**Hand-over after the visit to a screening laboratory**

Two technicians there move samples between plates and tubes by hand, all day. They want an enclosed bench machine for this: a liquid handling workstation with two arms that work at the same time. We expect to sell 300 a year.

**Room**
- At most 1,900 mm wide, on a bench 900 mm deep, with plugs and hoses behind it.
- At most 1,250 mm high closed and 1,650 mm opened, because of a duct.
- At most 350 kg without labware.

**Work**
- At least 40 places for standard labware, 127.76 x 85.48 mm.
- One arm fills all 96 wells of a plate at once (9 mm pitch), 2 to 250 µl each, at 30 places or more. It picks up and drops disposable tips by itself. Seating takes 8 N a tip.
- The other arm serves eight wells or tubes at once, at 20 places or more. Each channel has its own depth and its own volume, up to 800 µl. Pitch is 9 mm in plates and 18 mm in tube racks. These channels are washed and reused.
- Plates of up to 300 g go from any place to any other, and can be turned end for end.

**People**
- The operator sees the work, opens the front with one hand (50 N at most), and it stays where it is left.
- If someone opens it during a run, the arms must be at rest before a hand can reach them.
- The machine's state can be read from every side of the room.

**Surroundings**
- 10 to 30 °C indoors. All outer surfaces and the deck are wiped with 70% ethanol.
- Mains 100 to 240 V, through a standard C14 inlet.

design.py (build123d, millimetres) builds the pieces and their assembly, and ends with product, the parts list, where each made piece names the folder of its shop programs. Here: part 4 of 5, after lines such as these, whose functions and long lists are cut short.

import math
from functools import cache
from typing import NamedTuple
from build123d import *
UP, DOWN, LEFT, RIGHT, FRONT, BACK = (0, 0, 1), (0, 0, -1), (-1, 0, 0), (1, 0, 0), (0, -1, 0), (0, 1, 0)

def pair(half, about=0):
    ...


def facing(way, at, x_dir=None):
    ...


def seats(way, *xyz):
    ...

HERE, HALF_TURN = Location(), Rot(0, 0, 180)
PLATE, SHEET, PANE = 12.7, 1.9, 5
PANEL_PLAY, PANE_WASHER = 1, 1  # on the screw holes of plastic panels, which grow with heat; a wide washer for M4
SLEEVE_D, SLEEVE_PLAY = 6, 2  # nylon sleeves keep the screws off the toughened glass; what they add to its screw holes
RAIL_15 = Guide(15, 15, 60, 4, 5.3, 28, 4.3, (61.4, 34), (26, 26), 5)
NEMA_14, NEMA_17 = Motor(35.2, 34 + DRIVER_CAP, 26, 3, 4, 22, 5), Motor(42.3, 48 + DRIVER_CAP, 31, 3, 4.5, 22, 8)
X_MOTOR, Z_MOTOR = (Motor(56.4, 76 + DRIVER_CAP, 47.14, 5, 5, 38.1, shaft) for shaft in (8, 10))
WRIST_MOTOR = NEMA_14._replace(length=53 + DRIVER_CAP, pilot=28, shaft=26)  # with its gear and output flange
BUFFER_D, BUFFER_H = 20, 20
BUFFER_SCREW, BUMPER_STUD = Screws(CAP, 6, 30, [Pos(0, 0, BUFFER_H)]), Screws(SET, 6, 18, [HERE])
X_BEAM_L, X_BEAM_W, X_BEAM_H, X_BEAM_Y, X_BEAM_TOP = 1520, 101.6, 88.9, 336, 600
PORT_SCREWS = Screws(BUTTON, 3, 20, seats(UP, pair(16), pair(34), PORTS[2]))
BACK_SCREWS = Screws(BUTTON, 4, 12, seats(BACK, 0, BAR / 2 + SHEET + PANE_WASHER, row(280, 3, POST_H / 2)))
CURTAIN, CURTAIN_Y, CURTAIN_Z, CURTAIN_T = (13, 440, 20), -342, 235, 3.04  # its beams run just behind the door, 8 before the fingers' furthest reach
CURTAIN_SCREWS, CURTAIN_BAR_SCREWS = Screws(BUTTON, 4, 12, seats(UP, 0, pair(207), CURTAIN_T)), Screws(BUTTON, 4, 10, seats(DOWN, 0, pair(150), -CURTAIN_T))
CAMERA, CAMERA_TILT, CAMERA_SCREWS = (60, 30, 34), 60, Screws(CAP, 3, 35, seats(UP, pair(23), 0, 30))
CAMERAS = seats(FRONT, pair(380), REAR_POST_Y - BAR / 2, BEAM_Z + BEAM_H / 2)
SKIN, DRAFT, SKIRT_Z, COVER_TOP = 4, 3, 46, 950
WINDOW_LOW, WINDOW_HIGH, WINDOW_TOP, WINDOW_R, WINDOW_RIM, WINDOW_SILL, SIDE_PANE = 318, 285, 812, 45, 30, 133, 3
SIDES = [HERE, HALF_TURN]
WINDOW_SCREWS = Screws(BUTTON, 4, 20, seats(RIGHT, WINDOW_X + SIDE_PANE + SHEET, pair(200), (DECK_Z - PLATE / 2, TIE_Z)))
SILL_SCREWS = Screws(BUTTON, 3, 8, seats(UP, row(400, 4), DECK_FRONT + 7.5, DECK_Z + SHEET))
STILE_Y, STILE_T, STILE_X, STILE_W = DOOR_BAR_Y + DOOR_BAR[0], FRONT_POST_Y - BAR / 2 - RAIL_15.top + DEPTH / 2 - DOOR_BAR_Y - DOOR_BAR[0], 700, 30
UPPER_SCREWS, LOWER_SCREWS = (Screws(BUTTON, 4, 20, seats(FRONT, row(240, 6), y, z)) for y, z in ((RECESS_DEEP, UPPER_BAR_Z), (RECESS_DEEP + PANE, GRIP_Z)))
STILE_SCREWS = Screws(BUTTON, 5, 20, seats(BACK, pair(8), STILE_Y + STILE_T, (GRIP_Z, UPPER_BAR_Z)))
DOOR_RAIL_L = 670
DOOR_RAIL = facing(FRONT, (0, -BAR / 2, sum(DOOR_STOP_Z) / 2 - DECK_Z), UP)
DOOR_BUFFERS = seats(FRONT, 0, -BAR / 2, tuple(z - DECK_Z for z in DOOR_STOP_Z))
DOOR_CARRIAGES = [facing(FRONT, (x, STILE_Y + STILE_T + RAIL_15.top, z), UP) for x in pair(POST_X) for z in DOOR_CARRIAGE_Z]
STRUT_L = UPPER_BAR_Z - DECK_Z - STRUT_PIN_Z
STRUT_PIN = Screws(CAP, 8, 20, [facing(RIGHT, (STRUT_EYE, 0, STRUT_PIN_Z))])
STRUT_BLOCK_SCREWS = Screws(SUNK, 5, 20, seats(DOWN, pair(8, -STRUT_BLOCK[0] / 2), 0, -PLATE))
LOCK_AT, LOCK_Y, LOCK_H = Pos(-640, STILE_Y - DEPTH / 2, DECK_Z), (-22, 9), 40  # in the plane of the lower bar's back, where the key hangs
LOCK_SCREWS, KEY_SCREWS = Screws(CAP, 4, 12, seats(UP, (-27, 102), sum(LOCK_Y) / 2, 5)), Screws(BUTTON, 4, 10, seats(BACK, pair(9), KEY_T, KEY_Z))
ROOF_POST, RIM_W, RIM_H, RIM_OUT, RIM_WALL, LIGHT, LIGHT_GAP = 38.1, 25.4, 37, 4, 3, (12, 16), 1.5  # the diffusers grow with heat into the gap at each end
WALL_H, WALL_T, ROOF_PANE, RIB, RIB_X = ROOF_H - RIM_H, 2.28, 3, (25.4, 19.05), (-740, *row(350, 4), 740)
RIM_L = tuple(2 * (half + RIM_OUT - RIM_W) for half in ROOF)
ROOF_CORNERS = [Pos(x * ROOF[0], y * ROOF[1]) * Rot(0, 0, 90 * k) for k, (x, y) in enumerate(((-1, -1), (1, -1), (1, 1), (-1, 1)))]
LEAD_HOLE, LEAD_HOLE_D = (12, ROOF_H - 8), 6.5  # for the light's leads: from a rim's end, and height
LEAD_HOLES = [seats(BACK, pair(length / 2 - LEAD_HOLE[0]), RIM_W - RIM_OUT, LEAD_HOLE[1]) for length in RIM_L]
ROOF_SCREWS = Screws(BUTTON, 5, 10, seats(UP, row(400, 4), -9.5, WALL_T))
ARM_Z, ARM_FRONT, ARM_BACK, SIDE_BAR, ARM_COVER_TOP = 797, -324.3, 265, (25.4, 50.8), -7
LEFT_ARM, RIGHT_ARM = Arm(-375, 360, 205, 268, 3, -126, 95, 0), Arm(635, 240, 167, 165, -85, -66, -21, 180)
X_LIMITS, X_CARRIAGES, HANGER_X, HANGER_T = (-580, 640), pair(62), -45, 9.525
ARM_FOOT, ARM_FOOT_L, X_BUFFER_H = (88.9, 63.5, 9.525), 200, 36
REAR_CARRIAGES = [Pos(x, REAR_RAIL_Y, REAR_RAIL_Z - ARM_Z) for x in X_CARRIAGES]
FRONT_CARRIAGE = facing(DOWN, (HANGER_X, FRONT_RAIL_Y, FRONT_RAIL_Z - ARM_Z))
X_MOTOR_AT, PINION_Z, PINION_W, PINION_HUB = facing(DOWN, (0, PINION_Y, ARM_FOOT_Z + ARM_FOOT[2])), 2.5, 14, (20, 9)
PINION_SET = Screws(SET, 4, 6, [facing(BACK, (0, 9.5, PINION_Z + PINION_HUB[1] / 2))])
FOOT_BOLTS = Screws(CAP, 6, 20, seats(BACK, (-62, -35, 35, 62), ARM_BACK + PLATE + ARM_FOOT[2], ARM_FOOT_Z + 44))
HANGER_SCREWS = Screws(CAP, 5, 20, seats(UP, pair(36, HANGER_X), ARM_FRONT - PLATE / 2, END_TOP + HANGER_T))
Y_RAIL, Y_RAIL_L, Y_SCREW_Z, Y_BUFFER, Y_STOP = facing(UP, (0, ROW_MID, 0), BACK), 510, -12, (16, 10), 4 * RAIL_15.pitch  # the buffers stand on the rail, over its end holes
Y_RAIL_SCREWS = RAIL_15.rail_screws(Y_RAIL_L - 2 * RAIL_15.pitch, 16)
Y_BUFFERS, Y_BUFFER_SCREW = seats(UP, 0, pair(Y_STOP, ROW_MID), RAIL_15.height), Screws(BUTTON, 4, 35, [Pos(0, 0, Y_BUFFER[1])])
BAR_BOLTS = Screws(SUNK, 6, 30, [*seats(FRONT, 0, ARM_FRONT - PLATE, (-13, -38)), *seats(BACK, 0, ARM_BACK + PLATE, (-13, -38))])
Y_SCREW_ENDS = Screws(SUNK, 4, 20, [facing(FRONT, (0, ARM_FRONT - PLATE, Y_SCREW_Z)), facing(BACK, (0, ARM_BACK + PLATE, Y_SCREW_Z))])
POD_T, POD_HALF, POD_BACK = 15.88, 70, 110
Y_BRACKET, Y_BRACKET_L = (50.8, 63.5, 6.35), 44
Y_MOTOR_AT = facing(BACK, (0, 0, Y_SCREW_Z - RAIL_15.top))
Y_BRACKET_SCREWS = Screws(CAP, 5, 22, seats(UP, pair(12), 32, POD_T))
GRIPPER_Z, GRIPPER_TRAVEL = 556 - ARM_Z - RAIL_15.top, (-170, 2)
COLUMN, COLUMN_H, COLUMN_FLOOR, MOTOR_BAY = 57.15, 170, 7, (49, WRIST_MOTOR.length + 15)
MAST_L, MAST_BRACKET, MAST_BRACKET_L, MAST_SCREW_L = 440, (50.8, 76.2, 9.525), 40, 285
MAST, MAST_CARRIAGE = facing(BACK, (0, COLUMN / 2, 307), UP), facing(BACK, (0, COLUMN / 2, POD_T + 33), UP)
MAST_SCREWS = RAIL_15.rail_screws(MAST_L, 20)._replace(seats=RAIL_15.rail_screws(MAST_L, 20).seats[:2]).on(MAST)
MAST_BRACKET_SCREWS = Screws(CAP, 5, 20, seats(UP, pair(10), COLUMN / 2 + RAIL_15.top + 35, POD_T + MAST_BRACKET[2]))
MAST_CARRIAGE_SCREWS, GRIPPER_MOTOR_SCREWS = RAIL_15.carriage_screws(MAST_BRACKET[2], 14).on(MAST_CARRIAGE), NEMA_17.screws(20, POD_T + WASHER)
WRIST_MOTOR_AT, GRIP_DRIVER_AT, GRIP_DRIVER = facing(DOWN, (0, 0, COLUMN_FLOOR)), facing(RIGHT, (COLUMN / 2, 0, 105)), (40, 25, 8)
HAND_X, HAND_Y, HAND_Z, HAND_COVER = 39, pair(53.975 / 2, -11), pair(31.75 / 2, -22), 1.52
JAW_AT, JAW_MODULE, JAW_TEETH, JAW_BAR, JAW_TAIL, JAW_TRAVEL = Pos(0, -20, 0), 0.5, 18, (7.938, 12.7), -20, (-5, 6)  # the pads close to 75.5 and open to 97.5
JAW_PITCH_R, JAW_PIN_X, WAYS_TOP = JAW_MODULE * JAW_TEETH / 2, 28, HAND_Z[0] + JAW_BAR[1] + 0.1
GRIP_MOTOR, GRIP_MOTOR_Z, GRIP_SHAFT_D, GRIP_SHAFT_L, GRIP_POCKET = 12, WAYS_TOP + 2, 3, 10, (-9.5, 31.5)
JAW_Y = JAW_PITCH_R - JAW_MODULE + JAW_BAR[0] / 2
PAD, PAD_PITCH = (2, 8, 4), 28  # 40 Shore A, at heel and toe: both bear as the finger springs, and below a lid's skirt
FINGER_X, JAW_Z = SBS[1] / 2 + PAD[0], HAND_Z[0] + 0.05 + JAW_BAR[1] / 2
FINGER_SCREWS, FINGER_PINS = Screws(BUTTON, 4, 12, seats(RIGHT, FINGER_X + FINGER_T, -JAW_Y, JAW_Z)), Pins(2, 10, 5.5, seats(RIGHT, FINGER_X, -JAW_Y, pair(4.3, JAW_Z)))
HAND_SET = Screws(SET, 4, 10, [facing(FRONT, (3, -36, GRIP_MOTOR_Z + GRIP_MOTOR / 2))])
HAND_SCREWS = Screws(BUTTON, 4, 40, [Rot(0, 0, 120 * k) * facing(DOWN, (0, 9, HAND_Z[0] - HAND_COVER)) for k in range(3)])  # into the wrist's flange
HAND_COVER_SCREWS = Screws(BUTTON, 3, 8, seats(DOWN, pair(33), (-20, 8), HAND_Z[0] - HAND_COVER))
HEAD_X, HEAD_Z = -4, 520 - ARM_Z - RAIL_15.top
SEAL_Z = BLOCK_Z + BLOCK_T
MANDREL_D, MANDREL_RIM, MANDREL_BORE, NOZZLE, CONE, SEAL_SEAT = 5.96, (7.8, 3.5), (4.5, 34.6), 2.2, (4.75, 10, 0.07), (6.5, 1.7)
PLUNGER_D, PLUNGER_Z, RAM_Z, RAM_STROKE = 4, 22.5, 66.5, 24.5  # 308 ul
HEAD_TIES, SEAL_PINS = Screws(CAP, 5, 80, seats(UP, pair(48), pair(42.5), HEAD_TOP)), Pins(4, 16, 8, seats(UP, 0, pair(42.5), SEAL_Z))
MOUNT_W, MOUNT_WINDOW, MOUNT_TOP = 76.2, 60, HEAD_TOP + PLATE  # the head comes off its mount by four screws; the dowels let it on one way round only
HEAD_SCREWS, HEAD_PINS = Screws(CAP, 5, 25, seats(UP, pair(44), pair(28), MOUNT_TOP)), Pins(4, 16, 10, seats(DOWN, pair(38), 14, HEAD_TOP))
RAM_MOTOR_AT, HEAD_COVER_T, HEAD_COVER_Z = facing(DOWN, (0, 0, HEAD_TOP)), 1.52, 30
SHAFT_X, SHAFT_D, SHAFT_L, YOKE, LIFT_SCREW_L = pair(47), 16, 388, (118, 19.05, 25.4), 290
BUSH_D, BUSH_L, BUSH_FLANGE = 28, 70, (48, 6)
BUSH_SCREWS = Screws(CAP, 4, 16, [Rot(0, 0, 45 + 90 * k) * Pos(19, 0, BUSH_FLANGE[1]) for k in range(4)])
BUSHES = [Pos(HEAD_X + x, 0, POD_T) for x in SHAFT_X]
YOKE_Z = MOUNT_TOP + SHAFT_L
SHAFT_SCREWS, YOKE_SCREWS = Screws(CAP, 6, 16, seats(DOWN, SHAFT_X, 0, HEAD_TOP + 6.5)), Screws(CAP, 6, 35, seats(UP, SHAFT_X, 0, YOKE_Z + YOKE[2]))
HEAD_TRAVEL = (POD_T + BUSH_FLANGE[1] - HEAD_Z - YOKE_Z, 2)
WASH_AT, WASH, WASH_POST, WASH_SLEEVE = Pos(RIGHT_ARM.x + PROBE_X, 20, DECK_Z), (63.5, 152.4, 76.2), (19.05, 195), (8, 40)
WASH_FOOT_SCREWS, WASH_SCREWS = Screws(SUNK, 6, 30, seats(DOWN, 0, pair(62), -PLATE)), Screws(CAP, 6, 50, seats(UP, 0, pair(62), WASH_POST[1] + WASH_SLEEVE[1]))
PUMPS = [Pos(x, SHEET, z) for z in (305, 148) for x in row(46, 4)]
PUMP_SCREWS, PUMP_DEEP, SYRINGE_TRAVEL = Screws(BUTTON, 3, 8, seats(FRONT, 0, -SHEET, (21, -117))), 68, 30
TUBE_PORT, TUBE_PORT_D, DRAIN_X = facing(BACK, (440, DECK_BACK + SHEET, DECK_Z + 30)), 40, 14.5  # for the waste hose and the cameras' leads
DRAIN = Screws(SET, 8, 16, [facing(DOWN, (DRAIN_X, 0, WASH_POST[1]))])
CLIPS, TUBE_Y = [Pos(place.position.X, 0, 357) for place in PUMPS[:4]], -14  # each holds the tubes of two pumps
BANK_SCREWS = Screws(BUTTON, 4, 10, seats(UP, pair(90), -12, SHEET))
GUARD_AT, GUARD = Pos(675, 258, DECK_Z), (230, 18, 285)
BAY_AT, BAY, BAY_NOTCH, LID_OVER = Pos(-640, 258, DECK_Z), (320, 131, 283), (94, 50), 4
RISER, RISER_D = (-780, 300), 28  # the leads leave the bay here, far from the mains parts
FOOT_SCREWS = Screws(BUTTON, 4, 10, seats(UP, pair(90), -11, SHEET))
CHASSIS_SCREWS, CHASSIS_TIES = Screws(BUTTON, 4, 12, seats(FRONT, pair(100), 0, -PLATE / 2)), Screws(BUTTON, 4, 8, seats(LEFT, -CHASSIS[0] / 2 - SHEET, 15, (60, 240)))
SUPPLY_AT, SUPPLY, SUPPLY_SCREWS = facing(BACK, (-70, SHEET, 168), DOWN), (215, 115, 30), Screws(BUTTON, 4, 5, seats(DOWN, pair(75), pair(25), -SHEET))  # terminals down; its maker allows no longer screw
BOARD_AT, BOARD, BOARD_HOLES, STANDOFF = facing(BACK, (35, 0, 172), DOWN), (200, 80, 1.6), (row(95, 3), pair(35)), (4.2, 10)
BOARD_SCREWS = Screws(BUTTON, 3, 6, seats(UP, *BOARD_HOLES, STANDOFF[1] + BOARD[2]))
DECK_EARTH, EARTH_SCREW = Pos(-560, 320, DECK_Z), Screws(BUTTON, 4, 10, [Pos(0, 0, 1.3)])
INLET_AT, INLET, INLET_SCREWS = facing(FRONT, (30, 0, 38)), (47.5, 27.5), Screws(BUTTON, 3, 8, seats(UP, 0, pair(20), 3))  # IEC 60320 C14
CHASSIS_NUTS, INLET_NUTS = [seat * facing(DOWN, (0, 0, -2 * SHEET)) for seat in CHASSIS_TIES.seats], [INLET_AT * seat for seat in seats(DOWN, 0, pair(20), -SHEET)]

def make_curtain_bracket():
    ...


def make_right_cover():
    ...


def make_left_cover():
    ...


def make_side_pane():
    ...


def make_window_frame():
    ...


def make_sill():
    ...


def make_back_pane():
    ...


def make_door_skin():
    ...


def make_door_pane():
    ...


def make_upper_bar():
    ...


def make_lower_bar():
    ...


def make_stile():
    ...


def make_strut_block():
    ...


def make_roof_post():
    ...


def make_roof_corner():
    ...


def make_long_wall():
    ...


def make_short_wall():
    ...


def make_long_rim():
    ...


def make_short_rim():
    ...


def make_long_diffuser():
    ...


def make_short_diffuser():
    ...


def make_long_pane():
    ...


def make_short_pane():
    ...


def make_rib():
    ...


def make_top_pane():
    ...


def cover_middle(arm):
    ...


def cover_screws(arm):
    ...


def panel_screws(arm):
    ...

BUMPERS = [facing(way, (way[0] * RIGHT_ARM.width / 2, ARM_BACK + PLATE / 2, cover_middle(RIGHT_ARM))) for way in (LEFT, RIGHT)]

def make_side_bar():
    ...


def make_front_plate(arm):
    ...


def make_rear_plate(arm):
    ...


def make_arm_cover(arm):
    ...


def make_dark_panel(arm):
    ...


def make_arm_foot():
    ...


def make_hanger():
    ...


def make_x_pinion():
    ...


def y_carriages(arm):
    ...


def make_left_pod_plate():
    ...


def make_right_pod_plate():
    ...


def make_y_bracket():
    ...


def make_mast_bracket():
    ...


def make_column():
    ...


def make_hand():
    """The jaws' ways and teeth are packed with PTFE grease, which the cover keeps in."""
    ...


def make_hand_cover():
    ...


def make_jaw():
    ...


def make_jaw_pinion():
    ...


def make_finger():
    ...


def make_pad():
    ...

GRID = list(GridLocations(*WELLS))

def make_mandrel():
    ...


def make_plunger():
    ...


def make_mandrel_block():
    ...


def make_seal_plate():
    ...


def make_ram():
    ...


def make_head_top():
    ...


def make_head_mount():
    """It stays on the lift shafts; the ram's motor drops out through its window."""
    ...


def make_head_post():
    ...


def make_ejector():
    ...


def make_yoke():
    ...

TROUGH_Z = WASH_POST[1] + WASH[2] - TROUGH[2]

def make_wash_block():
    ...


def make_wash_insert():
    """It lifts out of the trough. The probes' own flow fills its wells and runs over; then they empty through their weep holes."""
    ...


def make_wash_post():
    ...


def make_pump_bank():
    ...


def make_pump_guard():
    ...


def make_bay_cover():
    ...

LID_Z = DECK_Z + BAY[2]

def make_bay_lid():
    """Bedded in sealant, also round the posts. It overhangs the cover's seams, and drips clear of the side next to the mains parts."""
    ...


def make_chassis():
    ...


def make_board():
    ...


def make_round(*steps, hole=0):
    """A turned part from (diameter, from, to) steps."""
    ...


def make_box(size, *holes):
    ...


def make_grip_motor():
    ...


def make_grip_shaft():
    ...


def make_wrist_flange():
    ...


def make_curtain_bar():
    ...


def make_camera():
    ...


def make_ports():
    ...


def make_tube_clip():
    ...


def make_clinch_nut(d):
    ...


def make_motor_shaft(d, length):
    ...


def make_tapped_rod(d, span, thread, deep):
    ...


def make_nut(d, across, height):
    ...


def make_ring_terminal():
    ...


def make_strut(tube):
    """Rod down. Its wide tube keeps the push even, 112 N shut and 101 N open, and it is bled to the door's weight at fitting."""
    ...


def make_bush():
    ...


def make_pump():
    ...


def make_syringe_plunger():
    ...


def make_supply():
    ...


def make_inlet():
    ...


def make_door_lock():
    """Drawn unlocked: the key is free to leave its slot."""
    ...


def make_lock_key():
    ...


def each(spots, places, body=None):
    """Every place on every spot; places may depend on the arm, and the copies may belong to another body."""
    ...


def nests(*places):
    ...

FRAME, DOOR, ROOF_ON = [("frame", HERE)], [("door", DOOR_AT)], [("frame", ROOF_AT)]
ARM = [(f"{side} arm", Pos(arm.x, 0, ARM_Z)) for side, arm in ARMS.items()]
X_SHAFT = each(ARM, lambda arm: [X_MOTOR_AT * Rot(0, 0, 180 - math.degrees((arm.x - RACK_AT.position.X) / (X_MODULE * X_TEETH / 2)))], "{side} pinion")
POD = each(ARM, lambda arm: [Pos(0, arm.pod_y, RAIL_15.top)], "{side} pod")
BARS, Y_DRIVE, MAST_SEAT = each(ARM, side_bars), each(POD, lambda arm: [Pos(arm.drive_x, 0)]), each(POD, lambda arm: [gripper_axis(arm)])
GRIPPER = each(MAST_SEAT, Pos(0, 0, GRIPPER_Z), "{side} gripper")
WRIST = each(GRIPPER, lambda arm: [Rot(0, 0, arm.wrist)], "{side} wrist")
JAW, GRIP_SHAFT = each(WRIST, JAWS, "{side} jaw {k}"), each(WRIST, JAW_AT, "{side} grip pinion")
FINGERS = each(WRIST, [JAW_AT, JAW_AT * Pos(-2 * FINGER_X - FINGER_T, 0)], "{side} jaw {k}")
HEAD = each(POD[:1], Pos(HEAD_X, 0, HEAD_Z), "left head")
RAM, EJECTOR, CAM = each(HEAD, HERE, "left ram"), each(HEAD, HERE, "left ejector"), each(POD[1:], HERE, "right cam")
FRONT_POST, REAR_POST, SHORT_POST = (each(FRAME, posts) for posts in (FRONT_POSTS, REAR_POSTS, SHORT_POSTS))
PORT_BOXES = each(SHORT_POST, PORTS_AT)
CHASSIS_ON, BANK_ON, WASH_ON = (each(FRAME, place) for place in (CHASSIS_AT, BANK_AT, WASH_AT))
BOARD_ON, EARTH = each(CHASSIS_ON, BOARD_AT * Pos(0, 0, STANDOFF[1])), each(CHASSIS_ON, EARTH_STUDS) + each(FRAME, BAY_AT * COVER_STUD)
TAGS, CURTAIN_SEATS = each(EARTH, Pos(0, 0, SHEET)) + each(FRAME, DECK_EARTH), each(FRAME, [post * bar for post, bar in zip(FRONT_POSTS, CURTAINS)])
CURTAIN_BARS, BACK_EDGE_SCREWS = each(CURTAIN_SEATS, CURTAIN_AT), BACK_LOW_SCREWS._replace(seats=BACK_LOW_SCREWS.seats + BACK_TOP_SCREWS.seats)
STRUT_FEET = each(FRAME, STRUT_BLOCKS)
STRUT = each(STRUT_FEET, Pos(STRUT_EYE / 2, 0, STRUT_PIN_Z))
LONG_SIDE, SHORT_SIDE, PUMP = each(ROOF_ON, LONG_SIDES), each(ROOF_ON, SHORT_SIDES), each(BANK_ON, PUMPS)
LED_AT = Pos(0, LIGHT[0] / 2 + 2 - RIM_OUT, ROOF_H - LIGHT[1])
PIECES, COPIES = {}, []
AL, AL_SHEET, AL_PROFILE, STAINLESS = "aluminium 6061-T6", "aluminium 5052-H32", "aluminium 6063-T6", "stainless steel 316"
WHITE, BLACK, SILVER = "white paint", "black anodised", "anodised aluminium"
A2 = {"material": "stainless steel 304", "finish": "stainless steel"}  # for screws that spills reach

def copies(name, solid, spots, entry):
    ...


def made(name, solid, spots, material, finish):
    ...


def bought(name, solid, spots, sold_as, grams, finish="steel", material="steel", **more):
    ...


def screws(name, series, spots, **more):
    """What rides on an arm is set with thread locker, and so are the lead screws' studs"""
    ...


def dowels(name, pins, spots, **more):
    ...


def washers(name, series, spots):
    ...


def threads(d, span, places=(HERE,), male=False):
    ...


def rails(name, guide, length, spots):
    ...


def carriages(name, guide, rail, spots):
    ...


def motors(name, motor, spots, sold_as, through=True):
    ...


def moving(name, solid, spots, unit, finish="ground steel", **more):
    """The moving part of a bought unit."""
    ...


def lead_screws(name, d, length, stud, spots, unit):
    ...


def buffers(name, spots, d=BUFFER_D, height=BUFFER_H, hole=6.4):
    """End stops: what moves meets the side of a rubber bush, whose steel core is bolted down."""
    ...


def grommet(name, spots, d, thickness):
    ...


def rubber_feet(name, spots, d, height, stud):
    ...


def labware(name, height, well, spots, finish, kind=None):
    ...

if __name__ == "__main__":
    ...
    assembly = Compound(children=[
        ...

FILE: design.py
        *labware("Assay plate", 32, 7, nests((3, 0)), "#e6d5d0 plastic"),  # Assay plate
        *labware("Tip bin", 100, 0, nests((0, 3)), "white plastic", "box for used tips"),  # Tip bin
        *labware("Sample plate", 44, 7, each(nests((4, 0)), HERE, "sample plate"), "#ddd5c8 plastic"),  # Sample plate
        *made("Wash post", make_wash_post(), each(WASH_ON, [Pos(0, seat.position.Y) for seat in WASH_SCREWS.seats]), AL, BLACK),  # Wash post
        *screws("Wash post screw", WASH_FOOT_SCREWS, WASH_ON),  # Wash post screw
        *made("Wash block", make_wash_block(), WASH_ON, "PP", "white plastic"),  # Wash block
        *made("Wash insert", make_wash_insert(), each(WASH_ON, Pos(0, 0, TROUGH_Z)), "PP", "white plastic"),  # Wash insert
        *bought("Wash block sleeve", make_round((WASH_SLEEVE[0], -WASH_SLEEVE[1], 0), hole=6.4), each(WASH_ON, WASH_SCREWS.seats), "spacer sleeve 6.4 x 8 x 40, stainless", 6),  # Wash block sleeve
        *screws("Wash block screw", WASH_SCREWS, WASH_ON, **A2),  # Wash block screw
        *bought("Drain barb", make_round((DRAIN.d, -DRAIN.length, 0), (13, 0, 6), (7, 6, 24), hole=4.5), each(WASH_ON, DRAIN.seats), "hose barb fitting M8 with sealing lip, hose 6 mm, straight, PP", 2, "white plastic", "PP", threads=threads(DRAIN.d, (0, -DRAIN.length), male=True)),  # Drain barb
        *made("Pump bank", make_pump_bank(), BANK_ON, AL_SHEET, WHITE),  # Pump bank
        *screws("Bank screw", BANK_SCREWS, BANK_ON),  # Bank screw
        *bought("Pump", make_pump(), PUMP, "syringe pump 1000 ul with three-port valve, 24 V, CAN", 750, "grey paint", threads=threads(3, (-SHEET, -9.5), PUMP_SCREWS.seats)),  # Pump
        *bought("Syringe", make_round((10, -72, -14), hole=6.56), each(PUMP, Pos(0, TUBE_Y)), PIECES["Pump"]["bought"], 8, "clear", "glass"),  # Syringe
        *moving("Syringe plunger", make_syringe_plunger(), each(BANK_ON, PUMPS, "syringe {k}"), "Pump"),  # Syringe plunger
        *screws("Pump screw", PUMP_SCREWS, PUMP),  # Pump screw
        *bought("Tube clip", make_tube_clip(), each(BANK_ON, CLIPS), "self-adhesive clip for a bundle of 6", 0.6, "grey plastic", "PA6"),  # Tube clip
        *bought("Port box", make_ports(), PORT_BOXES, "distribution box with three M8 sockets, 24 V and CAN", 60, WHITE, "PBT-GF30"),  # Port box
        *screws("Port box screw", PORT_SCREWS, PORT_BOXES),  # Port box screw
        *made("Pump guard", make_pump_guard(), each(FRAME, GUARD_AT), AL_SHEET, WHITE),  # Pump guard
        *made("Bay cover", make_bay_cover(), each(FRAME, BAY_AT), AL_SHEET, WHITE),  # Bay cover
        *made("Bay lid", make_bay_lid(), FRAME, AL_SHEET, WHITE),  # Bay lid
        *grommet("Riser grommet", each(FRAME, Pos(*RISER, LID_Z + SHEET)), RISER_D, SHEET),  # Riser grommet
        *screws("Bay screw", FOOT_SCREWS, each(FRAME, [BAY_AT, GUARD_AT])),  # Bay screw
        *made("Chassis", make_chassis(), CHASSIS_ON, "galvanised steel DX51D", "zinc steel"),  # Chassis
        *screws("Chassis screw", CHASSIS_SCREWS, CHASSIS_ON),  # Chassis screw
        *screws("Chassis tie", CHASSIS_TIES, CHASSIS_ON),  # Chassis tie
        *copies("Chassis nut", make_clinch_nut(4), each(CHASSIS_ON, CHASSIS_NUTS), {"bought": "CLINCH M4"}),  # Chassis nut
        *copies("Inlet nut", make_clinch_nut(3), each(CHASSIS_ON, INLET_NUTS), {"bought": "CLINCH M3"}),  # Inlet nut
        *bought("Power supply", make_supply(), each(CHASSIS_ON, SUPPLY_AT), "enclosed power supply 100-240 V to 24 V 350 W, 14.6 A, 215 x 115 x 30, with fan", 760, "aluminium", "aluminium", threads=threads(4, (-SHEET, -7), SUPPLY_SCREWS.seats)),  # Power supply
        *screws("Supply screw", SUPPLY_SCREWS, each(CHASSIS_ON, SUPPLY_AT)),  # Supply screw
        *bought("Mains inlet", make_inlet(), each(CHASSIS_ON, INLET_AT), "C14 mains entry module with two-pole switch and fuse, 250 V 10 A", 30, "black plastic", "PA6 V0"),  # Mains inlet
        *screws("Inlet screw", INLET_SCREWS, each(CHASSIS_ON, INLET_AT)),  # Inlet screw
        *copies("Earth stud", make_round((4, 0, 12)), EARTH, {"bought": "STUD M4x12"}),  # Earth stud
        *bought("Earth tag", make_ring_terminal(), TAGS, "ring terminal for M4, 1.5 mm2", 1, "tin", "copper"),  # Earth tag
        *bought("Earth lock washer", make_round((8, 0.8, 1.3), hole=4.3), TAGS, "toothed lock washer DIN 6798 for M4", 0.2, "zinc steel"),  # Earth lock washer
        *copies("Earth nut", make_nut(4, 7, 3.2), each(EARTH, Pos(0, 0, SHEET + 1.3)), {"bought": "ISO4032 M4"}),  # Earth nut
        *screws("Earth screw", EARTH_SCREW, each(FRAME, DECK_EARTH)),  # Earth screw
        *copies("Standoff", make_round((STANDOFF[0], 0, STANDOFF[1]), hole=3), each(each(CHASSIS_ON, BOARD_AT), seats(UP, *BOARD_HOLES, 0)), {"bought": "STANDOFF M3x10"}),  # Standoff
        *made("Controller board", make_board(), BOARD_ON, "FR4", "green"),  # Controller board
        *screws("Board screw", BOARD_SCREWS, each(CHASSIS_ON, BOARD_AT)),  # Board screw
        *bought("Door lock", make_door_lock(), each(FRAME, LOCK_AT), "key-operated guard lock 24 V with two outputs, locked by spring, holds 1300 N, with key", 350, "black plastic", "PBT-GF30"),  # Door lock
        *screws("Lock screw", LOCK_SCREWS, each(FRAME, LOCK_AT)),  # Lock screw
        *moving("Lock key", make_lock_key(), each(FRAME, LOCK_AT, "door"), "Door lock", "stainless steel"),  # Lock key
        *screws("Key screw", KEY_SCREWS, each(FRAME, LOCK_AT, "door")),  # Key screw
        *made("Curtain bracket", make_curtain_bracket(), CURTAIN_SEATS, AL_SHEET, WHITE),  # Curtain bracket
        *bought("Light curtain", make_curtain_bar(), CURTAIN_BARS, "slim safety light curtain bar 24 V with two outputs, 440 long", 200, WHITE, "aluminium", threads=threads(4, (-CURTAIN_T, -12), CURTAIN_BAR_SCREWS.seats)),  # Light curtain
        *screws("Curtain bar screw", CURTAIN_BAR_SCREWS, CURTAIN_BARS),  # Curtain bar screw
        *screws("Curtain screw", CURTAIN_SCREWS, CURTAIN_SEATS),  # Curtain screw
        *bought("Camera", make_camera(), each(FRAME, CAMERAS), "deck camera with tilting lens, Ethernet, 24 V 2 W", 70, "black paint", "aluminium"),  # Camera
        *screws("Camera screw", CAMERA_SCREWS, each(FRAME, CAMERAS)),  # Camera screw
        *bought("Deck light", make_box((1400, 12, 5)), each(FRAME, facing(FRONT, (0, X_BEAM_Y - X_BEAM_W / 2, X_BEAM_TOP - 25))), "white LED strip lamp 24 V 14 W, self-adhesive", 90, "white plastic", "silicone"),  # Deck light
        *made("Sill", make_sill(), FRAME, AL_SHEET, WHITE),  # Sill
        *screws("Sill screw", SILL_SCREWS, FRAME),  # Sill screw
        *made("Right cover", make_right_cover(), FRAME, "ABS", "white plastic"),  # Right cover
        *made("Left cover", make_left_cover(), FRAME, "ABS", "white plastic"),  # Left cover
        *made("Side pane", make_side_pane(), each(FRAME, SIDES), "glass", "clear"),  # Side pane
        *bought("Side sleeve", make_round((SLEEVE_D, -SHEET - SIDE_PANE, -SHEET), hole=4.2), each(each(FRAME, SIDES), WINDOW_SCREWS.seats), "spacer sleeve 4.2 x 6 x 3, nylon", 0.1, "white plastic", "PA6"),  # Side sleeve
        *made("Window frame", make_window_frame(), each(FRAME, SIDES), AL_SHEET, "#6e2444 paint"),  # Window frame
        *screws("Window screw", WINDOW_SCREWS, each(FRAME, SIDES)),  # Window screw
        *made("Back pane", make_back_pane(), FRAME, AL_SHEET, WHITE),  # Back pane
        *grommet("Tube grommet", each(FRAME, TUBE_PORT), TUBE_PORT_D, SHEET),  # Tube grommet
        *bought("Pane washer", make_round((12, -PANE_WASHER, 0), hole=4.3), each(REAR_POST, BACK_SCREWS.seats) + each(FRAME, BACK_EDGE_SCREWS.seats), "large washer for M4, 4.3 x 12 x 1", 0.8, "zinc steel"),  # Pane washer
        *screws("Back post screw", BACK_SCREWS, REAR_POST),  # Back post screw
        *screws("Back edge screw", BACK_EDGE_SCREWS, FRAME),  # Back edge screw
        *rails("Door rail", RAIL_15, DOOR_RAIL_L, each(FRONT_POST, DOOR_RAIL)),  # Door rail
        *screws("Door rail screw", RAIL_15.rail_screws(DOOR_RAIL_L, 16), each(FRONT_POST, DOOR_RAIL)),  # Door rail screw
        *carriages("Door carriage", RAIL_15, "Door rail", each(DOOR, DOOR_CARRIAGES)),  # Door carriage
        *screws("Door carriage screw", RAIL_15.carriage_screws(STILE_T, 14), each(DOOR, DOOR_CARRIAGES)),  # Door carriage screw
        *buffers("Door buffer", each(FRONT_POST, DOOR_BUFFERS)),  # Door buffer
        *screws("Door buffer screw", BUFFER_SCREW, each(FRONT_POST, DOOR_BUFFERS)),  # Door buffer screw
        *made("Stile", make_stile(), each(DOOR, [HERE, Pos(0, 2 * STILE_Y + STILE_T) * HALF_TURN]), AL, SILVER),  # Stile
        *made("Upper bar", make_upper_bar(), DOOR, AL, SILVER),  # Upper bar
        *made("Lower bar", make_lower_bar(), DOOR, AL, SILVER),  # Lower bar
        *screws("Stile screw", STILE_SCREWS, each(DOOR, [Pos(x, 0) for x in pair(STILE_X)])),  # Stile screw
        *made("Door skin", make_door_skin(), DOOR, "ABS", "white plastic"),  # Door skin
        *made("Door pane", make_door_pane(), DOOR, "glass", "clear"),  # Door pane
        *bought("Door sleeve", make_round((SLEEVE_D, -SKIN - PANE, -SKIN), hole=4.2), each(DOOR, UPPER_SCREWS.seats), "spacer sleeve 4.2 x 6 x 5, nylon", 0.1, "white plastic", "PA6"),  # Door sleeve
        *screws("Door screw", UPPER_SCREWS._replace(seats=UPPER_SCREWS.seats + LOWER_SCREWS.seats), DOOR),  # Door screw
        *made("Strut block", make_strut_block(), STRUT_FEET, AL, SILVER),  # Strut block
        *screws("Strut block screw", STRUT_BLOCK_SCREWS, STRUT_FEET),  # Strut block screw
        *bought("Strut tube", make_strut(True), each(STRUT, HERE, "door"), "gas spring with eyes 8/28 and release valve, stroke 530, length 1150, 101 N", 640, "black paint"),  # Strut tube
        *moving("Strut rod", make_strut(False), STRUT, "Strut tube", "chrome"),  # Strut rod
        *screws("Strut screw", STRUT_PIN, STRUT_FEET + each(STRUT_FEET, Pos(0, 0, STRUT_L), "door")),  # Strut screw
        *made("Roof post", make_roof_post(), each(ROOF_ON, ROOF_CORNERS), AL_PROFILE, WHITE),  # Roof post
        *made("Roof corner", make_roof_corner(), each(ROOF_ON, ROOF_CORNERS), AL, WHITE),  # Roof corner
        *made("Long wall", make_long_wall(), LONG_SIDE, AL_SHEET, WHITE),  # Long wall
        *made("Short wall", make_short_wall(), SHORT_SIDE, AL_SHEET, WHITE),  # Short wall
        *made("Long rim", make_long_rim(), LONG_SIDE, AL_PROFILE, WHITE),  # Long rim
        *made("Short rim", make_short_rim(), SHORT_SIDE, AL_PROFILE, WHITE),  # Short rim
        *made("Rib", make_rib(), each(ROOF_ON, [Pos(x, 0) for x in RIB_X]), AL_PROFILE, WHITE),  # Rib
        *bought("Lead grommet", make_round((LEAD_HOLE_D + 2, 0, 1), (LEAD_HOLE_D + 0.3, LIGHT[0] - RIM_W, 0), hole=4.5), each(LONG_SIDE, LEAD_HOLES[0]) + each(SHORT_SIDE, LEAD_HOLES[1]), "push-in sleeve grommet for a hole of 6.5", 0.4, "black rubber", "rubber EPDM"),  # Lead grommet
        *made("Long pane", make_long_pane(), LONG_SIDE, "glass", "clear"),  # Long pane
        *made("Short pane", make_short_pane(), SHORT_SIDE, "glass", "clear"),  # Short pane
        *made("Top pane", make_top_pane(), ROOF_ON, "glass", "clear"),  # Top pane
        *bought("Long LED strip", make_box((RIM_L[0] - 20, 6, 2)), each(LONG_SIDE, LED_AT), "RGB LED strip lamp 24 V 11 W, self-adhesive", 30, "green plastic", "silicone"),  # Long LED strip
        *bought("Short LED strip", make_box((RIM_L[1] - 20, 6, 2)), each(SHORT_SIDE, LED_AT), "RGB LED strip lamp 24 V 5 W, self-adhesive", 13, "green plastic", "silicone"),  # Short LED strip
        *made("Long diffuser", make_long_diffuser(), LONG_SIDE, "acrylic", "#35e04a plastic"),  # Long diffuser
        *made("Short diffuser", make_short_diffuser(), SHORT_SIDE, "acrylic", "#35e04a plastic"),  # Short diffuser
        *screws("Roof screw", ROOF_SCREWS, LONG_SIDE),  # Roof screw
        *carriages("Rear carriage", RAIL_15, "Rear rail", each(ARM, REAR_CARRIAGES)),  # Rear carriage
        *screws("Rear carriage screw", RAIL_15.carriage_screws(ARM_FOOT[2], 14), each(ARM, REAR_CARRIAGES)),  # Rear carriage screw
        *carriages("Front carriage", RAIL_15, "Front rail", each(ARM, FRONT_CARRIAGE)),  # Front carriage
        *screws("Front carriage screw", RAIL_15.carriage_screws(HANGER_T, 14), each(ARM, FRONT_CARRIAGE)),  # Front carriage screw
        *made("Arm foot", make_arm_foot(), ARM, AL, SILVER),  # Arm foot
        *screws("Foot bolt", FOOT_BOLTS, ARM),  # Foot bolt
        *motors("X motor", X_MOTOR, each(ARM, X_MOTOR_AT), "NEMA stepper motor 23, D shaft 8, 1.9 N m", through=False),  # X motor
        *moving("X motor shaft", make_motor_shaft(X_MOTOR.shaft, 21), X_SHAFT, "X motor"),  # X motor shaft
        *screws("X motor screw", X_MOTOR.screws(14), each(ARM, X_MOTOR_AT)),  # X motor screw
        *made("X pinion", make_x_pinion(), X_SHAFT, "steel C45", "blackened steel"),  # X pinion
        *screws("Pinion set screw", PINION_SET, X_SHAFT),  # Pinion set screw
        *made("Hanger", make_hanger(), ARM, AL, SILVER),  # Hanger
        *screws("Hanger screw", HANGER_SCREWS, ARM),  # Hanger screw
        *made("Left front plate", make_front_plate(LEFT_ARM), ARM[:1], AL, SILVER),  # Left front plate
        *made("Right front plate", make_front_plate(RIGHT_ARM), ARM[1:], AL, SILVER),  # Right front plate
        *made("Left rear plate", make_rear_plate(LEFT_ARM), ARM[:1], AL, SILVER),  # Left rear plate
        *made("Right rear plate", make_rear_plate(RIGHT_ARM), ARM[1:], AL, SILVER),  # Right rear plate
        *made("Side bar", make_side_bar(), BARS, AL, SILVER),  # Side bar
        *screws("Side bar bolt", BAR_BOLTS, BARS),  # Side bar bolt
        *made("Left arm cover", make_arm_cover(LEFT_ARM), each(ARM[:1], [HERE, Pos(0, 0, 2 * cover_middle(LEFT_ARM)) * Rot(0, 180, 0)]), AL_SHEET, WHITE),  # Left arm cover
        *made("Right arm cover", make_arm_cover(RIGHT_ARM), each(ARM[1:], [HERE, Pos(0, 0, 2 * cover_middle(RIGHT_ARM)) * Rot(0, 180, 0)]), AL_SHEET, WHITE),  # Right arm cover
        *screws("Arm cover screw", cover_screws, ARM),  # Arm cover screw
        *made("Left dark panel", make_dark_panel(LEFT_ARM), ARM[:1], AL_SHEET, "#141416 paint"),  # Left dark panel
        *made("Right dark panel", make_dark_panel(RIGHT_ARM), ARM[1:], AL_SHEET, "#141416 paint"),  # Right dark panel
        *screws("Panel screw", panel_screws, ARM),  # Panel screw
        *rubber_feet("Arm bumper", each(ARM[1:], BUMPERS), BUFFER_D, BUFFER_H, BUMPER_STUD),  # Arm bumper
        *rails("Y rail", RAIL_15, Y_RAIL_L, each(BARS, Y_RAIL)),  # Y rail
        *screws("Y rail screw", Y_RAIL_SCREWS, each(BARS, Y_RAIL)),  # Y rail screw
        *buffers("Y buffer", each(BARS, Y_BUFFERS), *Y_BUFFER, 4.3),  # Y buffer
        *screws("Y buffer screw", Y_BUFFER_SCREW, each(BARS, Y_BUFFERS)),  # Y buffer screw
        *carriages("Y carriage", RAIL_15, "Y rail", each(POD, y_carriages)),  # Y carriage
        *screws("Y carriage screw", RAIL_15.carriage_screws(POD_T, 20), each(POD, y_carriages)),  # Y carriage screw
        *made("Left pod plate", make_left_pod_plate(), POD[:1], AL, BLACK),  # Left pod plate
        *made("Right pod plate", make_right_pod_plate(), POD[1:], AL, BLACK),  # Right pod plate
        *made("Y bracket", make_y_bracket(), Y_DRIVE, AL, BLACK),  # Y bracket
        *screws("Y bracket screw", Y_BRACKET_SCREWS, Y_DRIVE),  # Y bracket screw
        *motors("Y motor", NEMA_17, each(Y_DRIVE, Y_MOTOR_AT), "non-captive linear stepper actuator 17, Tr8 x 8, 589 long, 120 N"),  # Y motor
        *screws("Y motor screw", NEMA_17.screws(10, Y_BRACKET[2]), each(Y_DRIVE, Y_MOTOR_AT)),  # Y motor screw
        *moving("Y lead screw", make_tapped_rod(NEMA_17.shaft, (ARM_FRONT, ARM_BACK), 4, 10), each(ARM, lambda arm: [facing(BACK, (arm.drive_x, 0, Y_SCREW_Z))]), "Y motor", threads=threads(4, (ARM_FRONT, ARM_FRONT + 10)) + threads(4, (ARM_BACK, ARM_BACK - 10))),  # Y lead screw
        *screws("Y end screw", Y_SCREW_ENDS, each(ARM, lambda arm: [Pos(arm.drive_x, 0)])),  # Y end screw
        *made("Mast bracket", make_mast_bracket(), MAST_SEAT, AL, BLACK),  # Mast bracket
        *screws("Mast bracket screw", MAST_BRACKET_SCREWS, MAST_SEAT),  # Mast bracket screw
        *rails("Mast", RAIL_15, MAST_L, each(GRIPPER, MAST)),  # Mast
        *screws("Mast screw", MAST_SCREWS, GRIPPER),  # Mast screw
        *carriages("Mast carriage", RAIL_15, "Mast", each(MAST_SEAT, MAST_CARRIAGE)),  # Mast carriage
        *screws("Mast carriage screw", MAST_CARRIAGE_SCREWS, MAST_SEAT),  # Mast carriage screw
        *motors("Gripper motor", NEMA_17, MAST_SEAT, "self-locking non-captive linear stepper actuator 17, Tr8 x 2, 285 long, 260 N"),  # Gripper motor
        *washers("Gripper motor washer", GRIPPER_MOTOR_SCREWS, MAST_SEAT),  # Gripper motor washer
        *screws("Gripper motor screw", GRIPPER_MOTOR_SCREWS, MAST_SEAT),  # Gripper motor screw
        *lead_screws("Gripper lead screw", NEMA_17.shaft, MAST_SCREW_L, (5, 10), each(GRIPPER, Pos(0, 0, COLUMN_H)), "Gripper motor"),  # Gripper lead screw
        *bought("Gripper collar", make_round((16, 0, 8), hole=NEMA_17.shaft), each(GRIPPER, [Pos(0, 0, z - GRIPPER_Z) for z in (-NEMA_17.length - 8 - GRIPPER_TRAVEL[1], 2 - GRIPPER_TRAVEL[0])]), "clamp collar 8 x 16 x 8", 9),  # Gripper collar
        *made("Column", make_column(), GRIPPER, AL, BLACK),  # Column
        *bought("Grip driver", make_box(GRIP_DRIVER), each(GRIPPER, GRIP_DRIVER_AT), "DC motor driver module with current limit, 24 V, CAN", 12, "black plastic", "ABS"),  # Grip driver
        *motors("Wrist motor", WRIST_MOTOR, each(GRIPPER, WRIST_MOTOR_AT), "stepper motor 14 with strain-wave gear 1:50, 2 N m, output flange 26 on crossed rollers", through=False),  # Wrist motor
        *screws("Wrist motor screw", WRIST_MOTOR.screws(10, COLUMN_FLOOR), each(GRIPPER, WRIST_MOTOR_AT)),  # Wrist motor screw
        *moving("Wrist shaft", make_wrist_flange(), WRIST, "Wrist motor", threads=threads(4, (-33.3, -42), HAND_SCREWS.seats)),  # Wrist shaft
        *made("Hand", make_hand(), WRIST, AL, "#77787c anodised"),  # Hand
        *screws("Hand screw", HAND_SCREWS, WRIST, **A2),  # Hand screw
        *screws("Hand set screw", HAND_SET, WRIST),  # Hand set screw
        *made("Hand cover", make_hand_cover(), WRIST, "stainless steel 304", "stainless steel"),  # Hand cover
        *screws("Hand cover screw", HAND_COVER_SCREWS, WRIST),  # Hand cover screw
        *bought("Grip motor", make_grip_motor(), each(WRIST, JAW_AT * Pos(0, 0, GRIP_MOTOR_Z)), "self-locking micro worm gear motor, 12 x 12 x 34, 12 V, 16 rpm, 0.25 N m", 18),  # Grip motor
        *moving("Grip motor shaft", make_grip_shaft(), GRIP_SHAFT, "Grip motor"),  # Grip motor shaft
        *made("Jaw pinion", make_jaw_pinion(), GRIP_SHAFT, "brass C360", "brass"),  # Jaw pinion
        *made("Jaw", make_jaw(), JAW, "stainless steel 303", "stainless steel"),  # Jaw
        *copies("Jaw pin", make_round((3, 0, 8)), each(JAW, Pos(JAW_PIN_X, -JAW_Y, HAND_Z[0] - HAND_COVER)), {"bought": "ISO2338 3x8"}),  # Jaw pin
        *made("Finger", make_finger(), FINGERS, "stainless steel 304", "stainless steel"),  # Finger
        *screws("Finger screw", FINGER_SCREWS, JAW, **A2),  # Finger screw
        *dowels("Finger pin", FINGER_PINS, JAW, **A2),  # Finger pin

        *made("Pad", make_pad(), each(each(WRIST, [JAW_AT * Pos(x, 0) for x in (FINGER_X - PAD[0], -FINGER_X)], "{side} jaw {k}"), [Pos(0, y) for y in pair(PAD_PITCH / 2)]), "rubber EPDM", "black rubber"),  # Pad
        *motors("Lift motor", Z_MOTOR, each(POD[:1], Pos(HEAD_X, 0)), "self-locking non-captive linear stepper actuator 23, Tr10 x 2, 290 long, 1200 N"),  # Lift motor
        *screws("Lift motor screw", Z_MOTOR.screws(20), each(POD[:1], Pos(HEAD_X, 0))),  # Lift motor screw
        *lead_screws("Lift lead screw", Z_MOTOR.shaft, LIFT_SCREW_L, (6, 12), each(HEAD, facing(DOWN, (0, 0, YOKE_Z))), "Lift motor"),  # Lift lead screw
        *bought("Ball bush", make_bush(), each(POD[:1], BUSHES), "linear ball bush 16 x 28 x 70, long, flanged, 1230 N", 190),  # Ball bush
        *screws("Bush screw", BUSH_SCREWS, each(POD[:1], BUSHES)),  # Bush screw
        *bought("Lift shaft", make_tapped_rod(SHAFT_D, (MOUNT_TOP, YOKE_Z), 6, 14), each(HEAD, [Pos(x, 0) for x in SHAFT_X]), "hardened and ground shaft 16 h6 x 388, ends tapped M6", 625, "ground steel", "hardened shaft steel", threads=threads(6, (MOUNT_TOP, MOUNT_TOP + 14)) + threads(6, (YOKE_Z, YOKE_Z - 14))),  # Lift shaft
        *screws("Shaft screw", SHAFT_SCREWS, HEAD),  # Shaft screw
        *made("Head mount", make_head_mount(), HEAD, AL, BLACK),  # Head mount
        *dowels("Head pin", HEAD_PINS, HEAD),  # Head pin
        *screws("Head screw", HEAD_SCREWS, HEAD),  # Head screw
        *bought("Shaft collar", make_round((28, -10, 0), hole=SHAFT_D), each(HEAD, [Pos(x, 0, POD_T + BUSH_FLANGE[1] - BUSH_L - HEAD_Z - HEAD_TRAVEL[1]) for x in SHAFT_X]), "clamp collar 16 x 28 x 10", 32),  # Shaft collar
        *made("Yoke", make_yoke(), HEAD, AL, BLACK),  # Yoke
        *screws("Yoke screw", YOKE_SCREWS, HEAD),  # Yoke screw
        *made("Mandrel block", make_mandrel_block(), HEAD, AL, SILVER),  # Mandrel block
        *made("Mandrel", make_mandrel(), each(HEAD, GRID), STAINLESS, "stainless steel"),  # Mandrel
        *copies("Plunger seal", Torus((PLUNGER_D + 1.5) / 2, 0.75), each(each(HEAD, GRID), Pos(0, 0, SEAL_Z - SEAL_SEAT[1] / 2)), {"bought": "ORING 4x1.5", "material": "rubber FKM"}),  # Plunger seal
        *made("Seal plate", make_seal_plate(), HEAD, AL, SILVER),  # Seal plate
        *dowels("Seal pin", SEAL_PINS, HEAD),  # Seal pin
        *made("Head post", make_head_post(), each(HEAD, HEAD_TIES.seats), "stainless steel 304", "ground steel"),  # Head post
        *made("Ram", make_ram(), RAM, AL, SILVER),  # Ram
        *made("Plunger", make_plunger(), each(RAM, GRID), STAINLESS, "ground steel"),  # Plunger
        *made("Head top", make_head_top(), HEAD, AL, SILVER),  # Head top
        *screws("Head tie", HEAD_TIES, HEAD),  # Head tie
        *motors("Ram motor", Z_MOTOR, each(HEAD, RAM_MOTOR_AT), "self-locking non-captive linear stepper actuator 23, Tr10 x 2, 100 long, 1200 N"),  # Ram motor
        *screws("Ram motor screw", Z_MOTOR.screws(16), each(HEAD, RAM_MOTOR_AT)),  # Ram motor screw
        *lead_screws("Ram lead screw", Z_MOTOR.shaft, 100, (5, 10), each(RAM, Pos(0, 0, RAM_Z + PLATE)), "Ram motor"),  # Ram lead screw
        *made("Ejector", make_ejector(), EJECTOR, AL, SILVER),  # Ejector
